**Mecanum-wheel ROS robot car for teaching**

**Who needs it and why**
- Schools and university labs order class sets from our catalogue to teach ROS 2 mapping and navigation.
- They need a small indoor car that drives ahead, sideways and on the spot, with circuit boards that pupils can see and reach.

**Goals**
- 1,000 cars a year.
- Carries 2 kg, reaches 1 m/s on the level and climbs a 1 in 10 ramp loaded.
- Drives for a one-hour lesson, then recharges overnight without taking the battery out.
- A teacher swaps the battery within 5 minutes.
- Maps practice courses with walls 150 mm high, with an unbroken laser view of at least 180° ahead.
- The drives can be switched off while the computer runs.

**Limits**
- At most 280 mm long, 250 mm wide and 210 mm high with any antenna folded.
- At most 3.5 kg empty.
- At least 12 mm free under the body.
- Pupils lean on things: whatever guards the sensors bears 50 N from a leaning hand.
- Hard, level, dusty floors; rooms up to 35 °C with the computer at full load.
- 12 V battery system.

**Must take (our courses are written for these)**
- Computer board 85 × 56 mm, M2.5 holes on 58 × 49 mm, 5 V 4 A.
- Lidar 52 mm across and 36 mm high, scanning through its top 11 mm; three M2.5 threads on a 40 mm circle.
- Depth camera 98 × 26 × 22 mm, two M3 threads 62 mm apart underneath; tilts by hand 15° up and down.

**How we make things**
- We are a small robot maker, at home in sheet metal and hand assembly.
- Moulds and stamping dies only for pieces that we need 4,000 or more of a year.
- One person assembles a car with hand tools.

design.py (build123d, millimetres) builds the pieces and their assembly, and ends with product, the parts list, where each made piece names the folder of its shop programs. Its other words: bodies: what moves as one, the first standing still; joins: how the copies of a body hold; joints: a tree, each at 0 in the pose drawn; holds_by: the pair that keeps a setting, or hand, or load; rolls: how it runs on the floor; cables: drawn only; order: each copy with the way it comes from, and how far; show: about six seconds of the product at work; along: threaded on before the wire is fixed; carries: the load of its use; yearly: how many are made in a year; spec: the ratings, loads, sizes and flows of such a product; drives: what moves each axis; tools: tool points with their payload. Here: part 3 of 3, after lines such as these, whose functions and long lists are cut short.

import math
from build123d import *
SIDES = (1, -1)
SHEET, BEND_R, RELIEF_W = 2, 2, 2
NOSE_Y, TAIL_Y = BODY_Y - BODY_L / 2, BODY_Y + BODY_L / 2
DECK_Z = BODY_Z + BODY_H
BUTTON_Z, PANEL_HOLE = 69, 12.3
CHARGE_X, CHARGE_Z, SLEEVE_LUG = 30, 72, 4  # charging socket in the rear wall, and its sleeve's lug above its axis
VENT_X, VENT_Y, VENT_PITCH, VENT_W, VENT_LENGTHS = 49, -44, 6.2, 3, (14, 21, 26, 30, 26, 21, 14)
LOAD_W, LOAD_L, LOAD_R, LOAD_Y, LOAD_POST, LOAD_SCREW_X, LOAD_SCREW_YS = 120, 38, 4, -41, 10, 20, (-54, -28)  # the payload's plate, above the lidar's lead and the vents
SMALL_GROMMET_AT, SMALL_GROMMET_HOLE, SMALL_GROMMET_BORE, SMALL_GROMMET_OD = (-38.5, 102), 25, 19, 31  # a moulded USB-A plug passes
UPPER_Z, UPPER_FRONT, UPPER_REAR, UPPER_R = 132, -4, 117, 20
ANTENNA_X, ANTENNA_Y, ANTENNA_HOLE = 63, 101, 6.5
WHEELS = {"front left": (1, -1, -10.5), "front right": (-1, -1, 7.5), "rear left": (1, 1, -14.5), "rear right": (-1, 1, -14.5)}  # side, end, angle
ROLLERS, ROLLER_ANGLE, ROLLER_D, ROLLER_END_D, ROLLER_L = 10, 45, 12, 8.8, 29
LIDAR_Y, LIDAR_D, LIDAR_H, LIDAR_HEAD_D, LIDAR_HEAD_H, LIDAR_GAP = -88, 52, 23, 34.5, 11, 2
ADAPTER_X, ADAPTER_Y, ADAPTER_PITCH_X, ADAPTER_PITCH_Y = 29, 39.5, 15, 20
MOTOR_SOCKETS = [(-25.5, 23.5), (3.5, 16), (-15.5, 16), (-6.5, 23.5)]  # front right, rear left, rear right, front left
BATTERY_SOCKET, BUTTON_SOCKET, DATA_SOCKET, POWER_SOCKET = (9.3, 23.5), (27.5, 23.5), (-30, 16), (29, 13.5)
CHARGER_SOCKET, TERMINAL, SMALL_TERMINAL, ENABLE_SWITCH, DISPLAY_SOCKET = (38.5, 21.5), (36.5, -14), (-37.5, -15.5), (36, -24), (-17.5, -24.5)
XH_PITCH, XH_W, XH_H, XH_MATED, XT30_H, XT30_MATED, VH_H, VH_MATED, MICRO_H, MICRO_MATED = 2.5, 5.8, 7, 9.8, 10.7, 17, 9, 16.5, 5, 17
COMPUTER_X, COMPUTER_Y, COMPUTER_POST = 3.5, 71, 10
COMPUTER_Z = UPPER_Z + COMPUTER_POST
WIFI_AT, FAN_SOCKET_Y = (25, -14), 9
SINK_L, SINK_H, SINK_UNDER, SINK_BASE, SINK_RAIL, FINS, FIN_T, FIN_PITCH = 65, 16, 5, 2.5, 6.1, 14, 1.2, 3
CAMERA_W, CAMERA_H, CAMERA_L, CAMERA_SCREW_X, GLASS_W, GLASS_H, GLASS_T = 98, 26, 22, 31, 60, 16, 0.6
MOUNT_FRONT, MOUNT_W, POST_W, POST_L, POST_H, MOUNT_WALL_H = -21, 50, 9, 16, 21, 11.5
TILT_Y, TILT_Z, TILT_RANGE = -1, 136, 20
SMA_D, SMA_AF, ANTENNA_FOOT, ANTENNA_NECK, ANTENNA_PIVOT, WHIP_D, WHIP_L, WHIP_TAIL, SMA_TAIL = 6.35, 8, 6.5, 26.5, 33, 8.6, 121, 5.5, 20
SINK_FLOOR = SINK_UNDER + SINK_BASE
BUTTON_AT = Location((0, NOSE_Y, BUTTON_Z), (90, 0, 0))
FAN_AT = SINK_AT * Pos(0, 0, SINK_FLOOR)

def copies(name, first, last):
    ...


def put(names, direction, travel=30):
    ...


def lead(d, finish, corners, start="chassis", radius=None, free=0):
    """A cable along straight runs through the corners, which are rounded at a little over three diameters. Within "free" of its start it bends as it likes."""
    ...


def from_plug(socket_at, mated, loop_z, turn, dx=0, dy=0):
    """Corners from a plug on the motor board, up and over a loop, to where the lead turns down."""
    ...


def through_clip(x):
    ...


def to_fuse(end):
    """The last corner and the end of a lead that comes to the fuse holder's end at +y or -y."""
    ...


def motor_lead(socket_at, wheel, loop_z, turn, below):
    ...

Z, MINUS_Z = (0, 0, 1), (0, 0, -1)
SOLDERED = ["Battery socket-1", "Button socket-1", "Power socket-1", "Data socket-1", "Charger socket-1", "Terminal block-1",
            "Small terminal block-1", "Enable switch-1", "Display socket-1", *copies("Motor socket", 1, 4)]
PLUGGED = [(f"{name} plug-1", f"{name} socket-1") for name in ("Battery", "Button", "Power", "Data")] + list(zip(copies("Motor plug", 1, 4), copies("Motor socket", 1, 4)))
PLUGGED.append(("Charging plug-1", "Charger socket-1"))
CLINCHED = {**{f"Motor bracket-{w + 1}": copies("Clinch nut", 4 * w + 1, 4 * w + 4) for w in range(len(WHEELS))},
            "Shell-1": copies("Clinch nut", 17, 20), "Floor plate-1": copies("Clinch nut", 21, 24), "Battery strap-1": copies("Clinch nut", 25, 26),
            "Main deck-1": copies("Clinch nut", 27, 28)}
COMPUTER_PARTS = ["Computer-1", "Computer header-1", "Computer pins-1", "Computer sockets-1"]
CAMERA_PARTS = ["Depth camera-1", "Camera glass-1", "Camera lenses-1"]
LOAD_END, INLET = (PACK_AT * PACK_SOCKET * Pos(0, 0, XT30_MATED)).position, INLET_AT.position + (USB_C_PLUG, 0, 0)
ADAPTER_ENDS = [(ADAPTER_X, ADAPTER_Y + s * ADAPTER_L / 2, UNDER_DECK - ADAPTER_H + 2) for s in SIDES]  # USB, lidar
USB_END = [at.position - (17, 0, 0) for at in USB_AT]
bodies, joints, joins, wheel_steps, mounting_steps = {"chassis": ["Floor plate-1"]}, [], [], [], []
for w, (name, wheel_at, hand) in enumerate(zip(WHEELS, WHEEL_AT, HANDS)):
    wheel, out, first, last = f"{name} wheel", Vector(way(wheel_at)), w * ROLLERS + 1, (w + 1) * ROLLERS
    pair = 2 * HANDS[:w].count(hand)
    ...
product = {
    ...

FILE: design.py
    "joints": [
        *joints,
        {"name": "lidar scan", "type": "hinge", "on": "chassis", "moves": "lidar head", "at": [0, LIDAR_Y, DECK_Z + LIDAR_H], "axis": [0, 0, 1]},
        {"name": "fan", "type": "hinge", "on": "chassis", "moves": "fan", "at": list(FAN_AT.position), "axis": [0, 0, 1]},
        {"name": "camera tilt", "type": "hinge", "on": "chassis", "moves": "camera", "at": [0, TILT_Y, TILT_Z], "axis": [1, 0, 0],
         "range": [-TILT_RANGE, TILT_RANGE], "holds_by": ["Hinge leaf left-1", "Hinge wing-1"]},
        {"name": "antenna fold", "type": "hinge", "on": "chassis", "moves": "antenna", "at": [ANTENNA_X, ANTENNA_Y, UPPER_Z + ANTENNA_PIVOT], "axis": [0, 1, 0],
         "range": [0, 90], "holds_by": ["Antenna base-1", "Antenna whip-1"]},  # the base also swivels on its socket
        {"name": "power button", "type": "slide", "on": "chassis", "moves": "button", "at": list(BUTTON_AT.position), "axis": [0, 1, 0], "range": [0, 1.5]},  # its own spring and latch work it
    ],
    "drives": [  # a wheel's 2000 degrees a second lie between its rated and its free speed, and give 1.3 m/s; its peak is that of the driver's 1.65 A limit
        *[{"joint": f"{name} wheel", "by": [f"Gearmotor-{w + 1}", f"Gearmotor shaft-{w + 1}"], "rated": 0.1, "peak": 0.24, "speed": 2000} for w, name in enumerate(WHEELS)],
        {"joint": "lidar scan", "by": ["Lidar base-1", "Lidar head-1"], "rated": 0.003, "peak": 0.006, "speed": 3600},
        {"joint": "fan", "by": ["Fan base-1", "Fan rotor-1"], "rated": 0.0004, "peak": 0.001, "speed": 36000},
    ],
    "tools": [{"on": "Load plate-1", "at": [0, VENT_Y, DECK_Z + LOAD_POST + SHEET], "payload_kg": 2}],
    # It also runs sideways and aslant and turns on the spot; only straight ahead is given
    "rolls": {"along": [0, -1, 0], "wheels": [[f"{name} wheel", *copies("Roller tyre", w * ROLLERS + 1, (w + 1) * ROLLERS)] for w, name in enumerate(WHEELS)]},
    "carries": [{"on": ["Load plate-1"], "newtons": 20}],
    # Rails.
    #   Battery, 11.1 V (12.6 V full), 9.4 A peak: pack, XT30, 16 AWG pair with a 10 A blade fuse, XT30 on the motor board.
    #   That pair is the hatch's only tie to the body. It lies in loops behind the pack, so its plug comes 60 out of the bay.
    #   Charging, from an outside 12.6 V 1 A lithium charger: rear socket (centre plus), 22 AWG pair, XH plug, blocking diode, 1.5 A resettable fuse, then the battery's pair.
    #   VS, the battery after the board's first MOSFET. The nose button works its gate through its own pair, so it cuts every drive and board.
    #   VM, 6.6 A peak, after a second MOSFET. The enable switch works its gate, so it cuts the four drivers alone; the controller reads VM.
    #   5.1 V, 5 A, stepped down from VS: a 20 AWG pair to the USB-C inlet of the computer (4 A), which feeds fan (0.1 A), camera (0.4 A) and lidar (0.3 A).
    #   3.3 V, 0.3 A, stepped down from VS by a converter of its own: controller, inertial sensor, display and the four encoders.
    # Loads.
    #   Each gearmotor (0.4 A rated, 3 A stalled) has a DRV8870 that holds it to 1.65 A, a shunt that the controller reads, and a 0.75 A resettable fuse.
    #   One lead of two 22 AWG and four 28 AWG cores carries its poles, the encoder's supply and two channels to a timer. There are no brakes: the drivers short the windings.
    #   Lidar: four-core lead to its adapter, then USB. Camera and motor board: USB. Antenna: coaxial lead to the computer's radio card.
    #   The fan's two cores are drawn as one lead, and the small plugs at motors, lidar, adapter, camera, fan and radio card as parts of those units
    "cables": [
        motor_lead(MOTOR_SOCKETS[0], "front right", 127.2, (-2.3, 87), [(-2.3, 87, 73), (-2.3, 55, 73)]),
        motor_lead(MOTOR_SOCKETS[1], "rear left", 133, (7.5, 88.3), [(7.5, 88.3, 79)]),
        motor_lead(MOTOR_SOCKETS[2], "rear right", 134.5, (-7.5, 88), [(-7.5, 88, 79)]),
        motor_lead(MOTOR_SOCKETS[3], "front left", 127.2, (2.4, 97.8), [(2, 91.5, 96), (2, 91.5, 73), (2, 55, 73)]),
        lead(2.4, "red rubber", [LOAD_END + (2.5, 0, 0), LOAD_END + (2.5, 22, 0), (-10, 54, 30), (-44, 46, 36), (-44, 11, 76), *to_fuse(-1)]),
        lead(2.4, "red rubber", from_plug(BATTERY_SOCKET, XT30_MATED, 130, (17, 86.5), 2.5) + [(17, 86.5, 112), (9.3, 81, 99), (9.3, 81, 78.5), (9.3, 57, 78.5), *to_fuse(1)]),
        lead(2.4, "black rubber", from_plug(BATTERY_SOCKET, XT30_MATED, 130, (13, 86), -2.5)
             + [(13, 86, 112), (6.5, 79.5, 99), (6.5, 79.5, 74), (9, 56, 70), (-20, 50, 62), (-20, 44, 42), (0, 44, 44), LOAD_END + (-2.5, 13, 0), LOAD_END + (-2.5, 0, 0)]),
        *[lead(1.4, colour, from_plug(CHARGER_SOCKET, XH_MATED, 120.5 - s, (38 + 2 * s, 84.2 + s * 0.8), dy=s * XH_PITCH)
               + [(38 + 2 * s, 84.2 + s * 0.8, 98), (10.5, 84.2 + s * 0.8, 98), (10.5, 84.2 + s * 0.8, 80 - s), (CHARGE_X, 96, lug_z), (CHARGE_X, TAIL_Y - 18.5, lug_z)])
          for colour, s, lug_z in (("red rubber", 1, CHARGE_Z), ("black rubber", -1, CHARGE_Z + SLEEVE_LUG))],
        *[lead(1.2, "black rubber", from_plug(BUTTON_SOCKET, XH_MATED, 119, (26 + s, 78 + s * 0.7), s * XH_PITCH / 2)
               + [(2.8 - s * 0.7, 78 + s * 0.7, 119), (2.8 - s * 0.7, 78 + s * 0.7, 81.5), (3.5 - s, 45, 81.5), *through_clip(3.5 - s),
                  (3.5 - s, -50, BUTTON_Z), (-s * 2.5, -70, BUTTON_Z), (-s * 2.5, NOSE_Y + 23, BUTTON_Z)]) for s in SIDES],
        lead(4, "black rubber", from_plug(POWER_SOCKET, VH_MATED, 136.5, (33, 29)) + [(INLET.X + 13, 29, 140), INLET + (13, 0, 0), INLET]),
        lead(3.2, "black rubber", from_plug(DATA_SOCKET, MICRO_MATED, 135.5, (-50, 53)) + [(USB_END[0].X - 12, 53, 135.5), USB_END[0] - (12, 0, 0), USB_END[0]]),
        lead(3.2, "black rubber", [ADAPTER_ENDS[0], (ADAPTER_X, 63, 85), (-38.5, 58, 85), (-38.5, 80, 76), (*SMALL_GROMMET_AT, 76), (*SMALL_GROMMET_AT, 106), (-30, 86, 116),
                                   (-30, 86, 135.5), (-45, 71, 135.5), (USB_END[1].X - 12, 71, 135.5), USB_END[1] - (12, 0, 0), USB_END[1]]),
        lead(3.2, "black rubber", [(-30, MOUNT_FRONT + CAMERA_L, 171), (-30, 34, 171), (USB_END[2].X - 14, 30, 156), USB_END[2] - (14, 0, 0), USB_END[2]], start="camera", free=25),
        lead(2.2, "black rubber", [(0, LIDAR_Y + LIDAR_D / 2, 94.5), (0, -48, 94.5), (9, -30, 92.6), (9, -12, 92.6), (9, -12, 78), (ADAPTER_X, 12, 81), ADAPTER_ENDS[1]]),
        lead(1.1, "black rubber", [(ANTENNA_X, ANTENNA_Y, UPPER_Z - SMA_TAIL), (ANTENNA_X, ANTENNA_Y, 100), (22, ANTENNA_Y, 100), (23, 84, 123), (24, 57, 127),
                                   (COMPUTER_X + WIFI_AT[0], COMPUTER_Y + WIFI_AT[1], COMPUTER_Z - 2.5)], radius=11),
        lead(1.1, "red rubber", [FAN_AT.position + p for p in ((-5.5, FAN_SOCKET_Y, 1.5), (-12, FAN_SOCKET_Y, 1.5), (-18, FAN_SOCKET_Y, 0.8), (-SINK_L / 2 - 4.5, FAN_SOCKET_Y, 0.8), (-SINK_L / 2 - 4.5, FAN_SOCKET_Y, 2.5 - SINK_FLOOR))]),
    ],
    "order": [
        *wheel_steps,
        *[{"group": f"{name} drive", "steps": [
            {"put": [f"Motor bracket-{w + 1}"]}, put(CLINCHED[f"Motor bracket-{w + 1}"], Z, 5), *[put(f"Deck nut-{w + 1}", MINUS_Z, 5)] * (end < 0),
            put([f"Gearmotor-{w + 1}", f"Gearmotor shaft-{w + 1}"], (-side, 0, 0), 40),
            put(copies("Motor screw", 4 * w + 1, 4 * w + 4), (side, 0, 0), 10)]} for w, (name, (side, end, _)) in enumerate(WHEELS.items())],
        {"group": "strap", "steps": [{"put": ["Battery strap-1"]}, put(CLINCHED["Battery strap-1"], Z, 5)]},
        {"group": "battery", "steps": [
            {"put": ["Battery hatch-1"]}, put("Battery pad-1", Z), put("Battery-1", Z), put("@strap", Z, 50), put(copies("Strap screw", 1, 2), MINUS_Z, 12),
            put("Load plug-1", (0, 1, 0), 15)]},  # it hangs out of the bay, and is mated last of all, just before the hatch goes up
        {"group": "shell", "steps": [
            {"put": ["Shell-1"]}, put(CLINCHED["Shell-1"], Z, 5), *[{"put": [name], "path": [[-20 * s, 0, 0], [0, 0, 70]]} for name, s in zip(copies("Gill screen", 1, 2), SIDES)],
            put(["Power button-1", "Power button cap-1"], (0, -1, 0)), put("Button nut-1", (0, 1, 0)),
            put("Charging socket-1", (0, 1, 0)), put("Socket nut-1", (0, -1, 0))]},
        {"group": "motor board", "steps": [{"put": ["Motor board-1"]}, put(SOLDERED, Z, 10), put("Display-1", Z, 10)]},
        {"group": "main deck", "steps": [
            {"put": ["Main deck-1"]}, put(copies("Pilot pin", 1, 2), Z, 10), put(CLINCHED["Main deck-1"], MINUS_Z, 5), put(["Grommet-1", "Small grommet-1"], Z, 10),
            put(["Lidar base-1", "Lidar head-1"], Z), put(copies("Lidar screw", 1, 3), MINUS_Z, 10), put(copies("Board post", 1, 4), Z), put(copies("Post screw", 1, 4), MINUS_Z, 10),
            put(["Lidar adapter-1", "Cable clip-1", "Main fuse-1"], MINUS_Z, 10), put([*copies("Adapter screw", 1, 4), "Fuse screw-1"], Z, 12), put("Lock nut-1", MINUS_Z, 10),
            put("@motor board", Z), put(copies("Post screw", 5, 8), Z, 15),
            put(copies("Load post", 1, 4), Z), put(copies("Load post screw", 1, 4), MINUS_Z, 10), put("Load plate-1", Z), put(copies("Load plate screw", 1, 4), Z, 12)]},
        {"group": "cooler", "steps": [
            {"put": ["Heat sink-1"]}, put(["Fan base-1", "Fan rotor-1"], Z, 15), put(copies("Fan screw", 1, 3), Z, 15),
            put("Sink cover-1", Z, 10), put("Thermal pad-1", MINUS_Z, 10)]},
        {"group": "computer", "steps": [{"put": COMPUTER_PARTS}, put("@cooler", Z), put(copies("Computer post", 1, 4), MINUS_Z, 15)]},
        {"group": "camera", "steps": [
            {"put": ["Camera foot-1"]}, put(copies("Camera post", 1, 2), Z), put(copies("Foot screw", 1, 2), MINUS_Z, 10),
            put("Camera plate-1", Z), put(copies("Plate screw", 1, 2), Z, 10), put(CAMERA_PARTS, Z), put(copies("Camera screw", 1, 2), MINUS_Z, 12),
            put(["Hinge leaf left-1", "Hinge wing-1"], (0, 1, 0)), put(["Hinge leaf right-1", "Hinge wing-2"], (0, 1, 0)), put(copies("Wing screw", 1, 2), (0, 1, 0), 10)]},
        {"group": "upper deck", "steps": [
            {"put": ["Upper deck-1"]}, put("@camera", Z), put(copies("Hinge screw", 1, 4), Z, 12), put(copies("Lock nut", 2, 5), MINUS_Z, 10),
            put("@computer", Z), put(copies("Post screw", 9, 12), MINUS_Z, 10),
            put(["Antenna socket-1", "Antenna tail-1"], MINUS_Z, 15), put("Antenna nut-1", Z, 15)]},
        {"put": ["Floor plate-1"]}, put(CLINCHED["Floor plate-1"], Z, 5),
        *[put(f"@{name} drive", Z, 80) for name in WHEELS], put(copies("Bracket screw", 1, 16), MINUS_Z, 10),
        put(copies("Pillar", 1, 4), Z, 80), put(copies("Pillar screw", 1, 4), MINUS_Z, 12),
        put("@shell", Z, 80), put(copies("Floor screw", 1, 4), MINUS_Z, 10),
        put("@main deck", Z), put(copies("Deck screw", 1, 2), Z, 10), put([plug_name for plug_name, _ in PLUGGED], Z, 20),
        put("@upper deck", Z, 50), put(copies("Leg screw", 1, 4), Z, 55), put(copies("Bow clip", 1, 2), Z), put(copies("Bow screw", 1, 2), Z, 10), put(copies("USB plug", 1, 3), (-1, 0, 0), 15), put("Computer plug-1", (1, 0, 0), 15),
        *mounting_steps,
        put(["Antenna base-1", "Antenna whip-1"], Z, 15),
        put("@battery", MINUS_Z, 50), put(copies("Hatch screw", 1, 4), MINUS_Z, 10),
    ],
    "show": [
        {"move": {"power button": 1.5}, "seconds": 0.3},
        {"move": {"antenna fold": 90, "camera tilt": -TILT_RANGE, "lidar scan": 720, "fan": 1440}, "seconds": 1.2},
        {"move": {"roll": 300, "camera tilt": TILT_RANGE, "lidar scan": 2160, "fan": 4320}, "seconds": 2},
        {"move": {"roll": 0, "camera tilt": 0, "lidar scan": 3600, "fan": 7200}, "seconds": 2},
        {"move": {"antenna fold": 0, "lidar scan": 4320, "fan": 8640}, "seconds": 1},
    ],
    "spec": {"size": [223, 254, 184], "grams": 3100, "volts": 12},
}
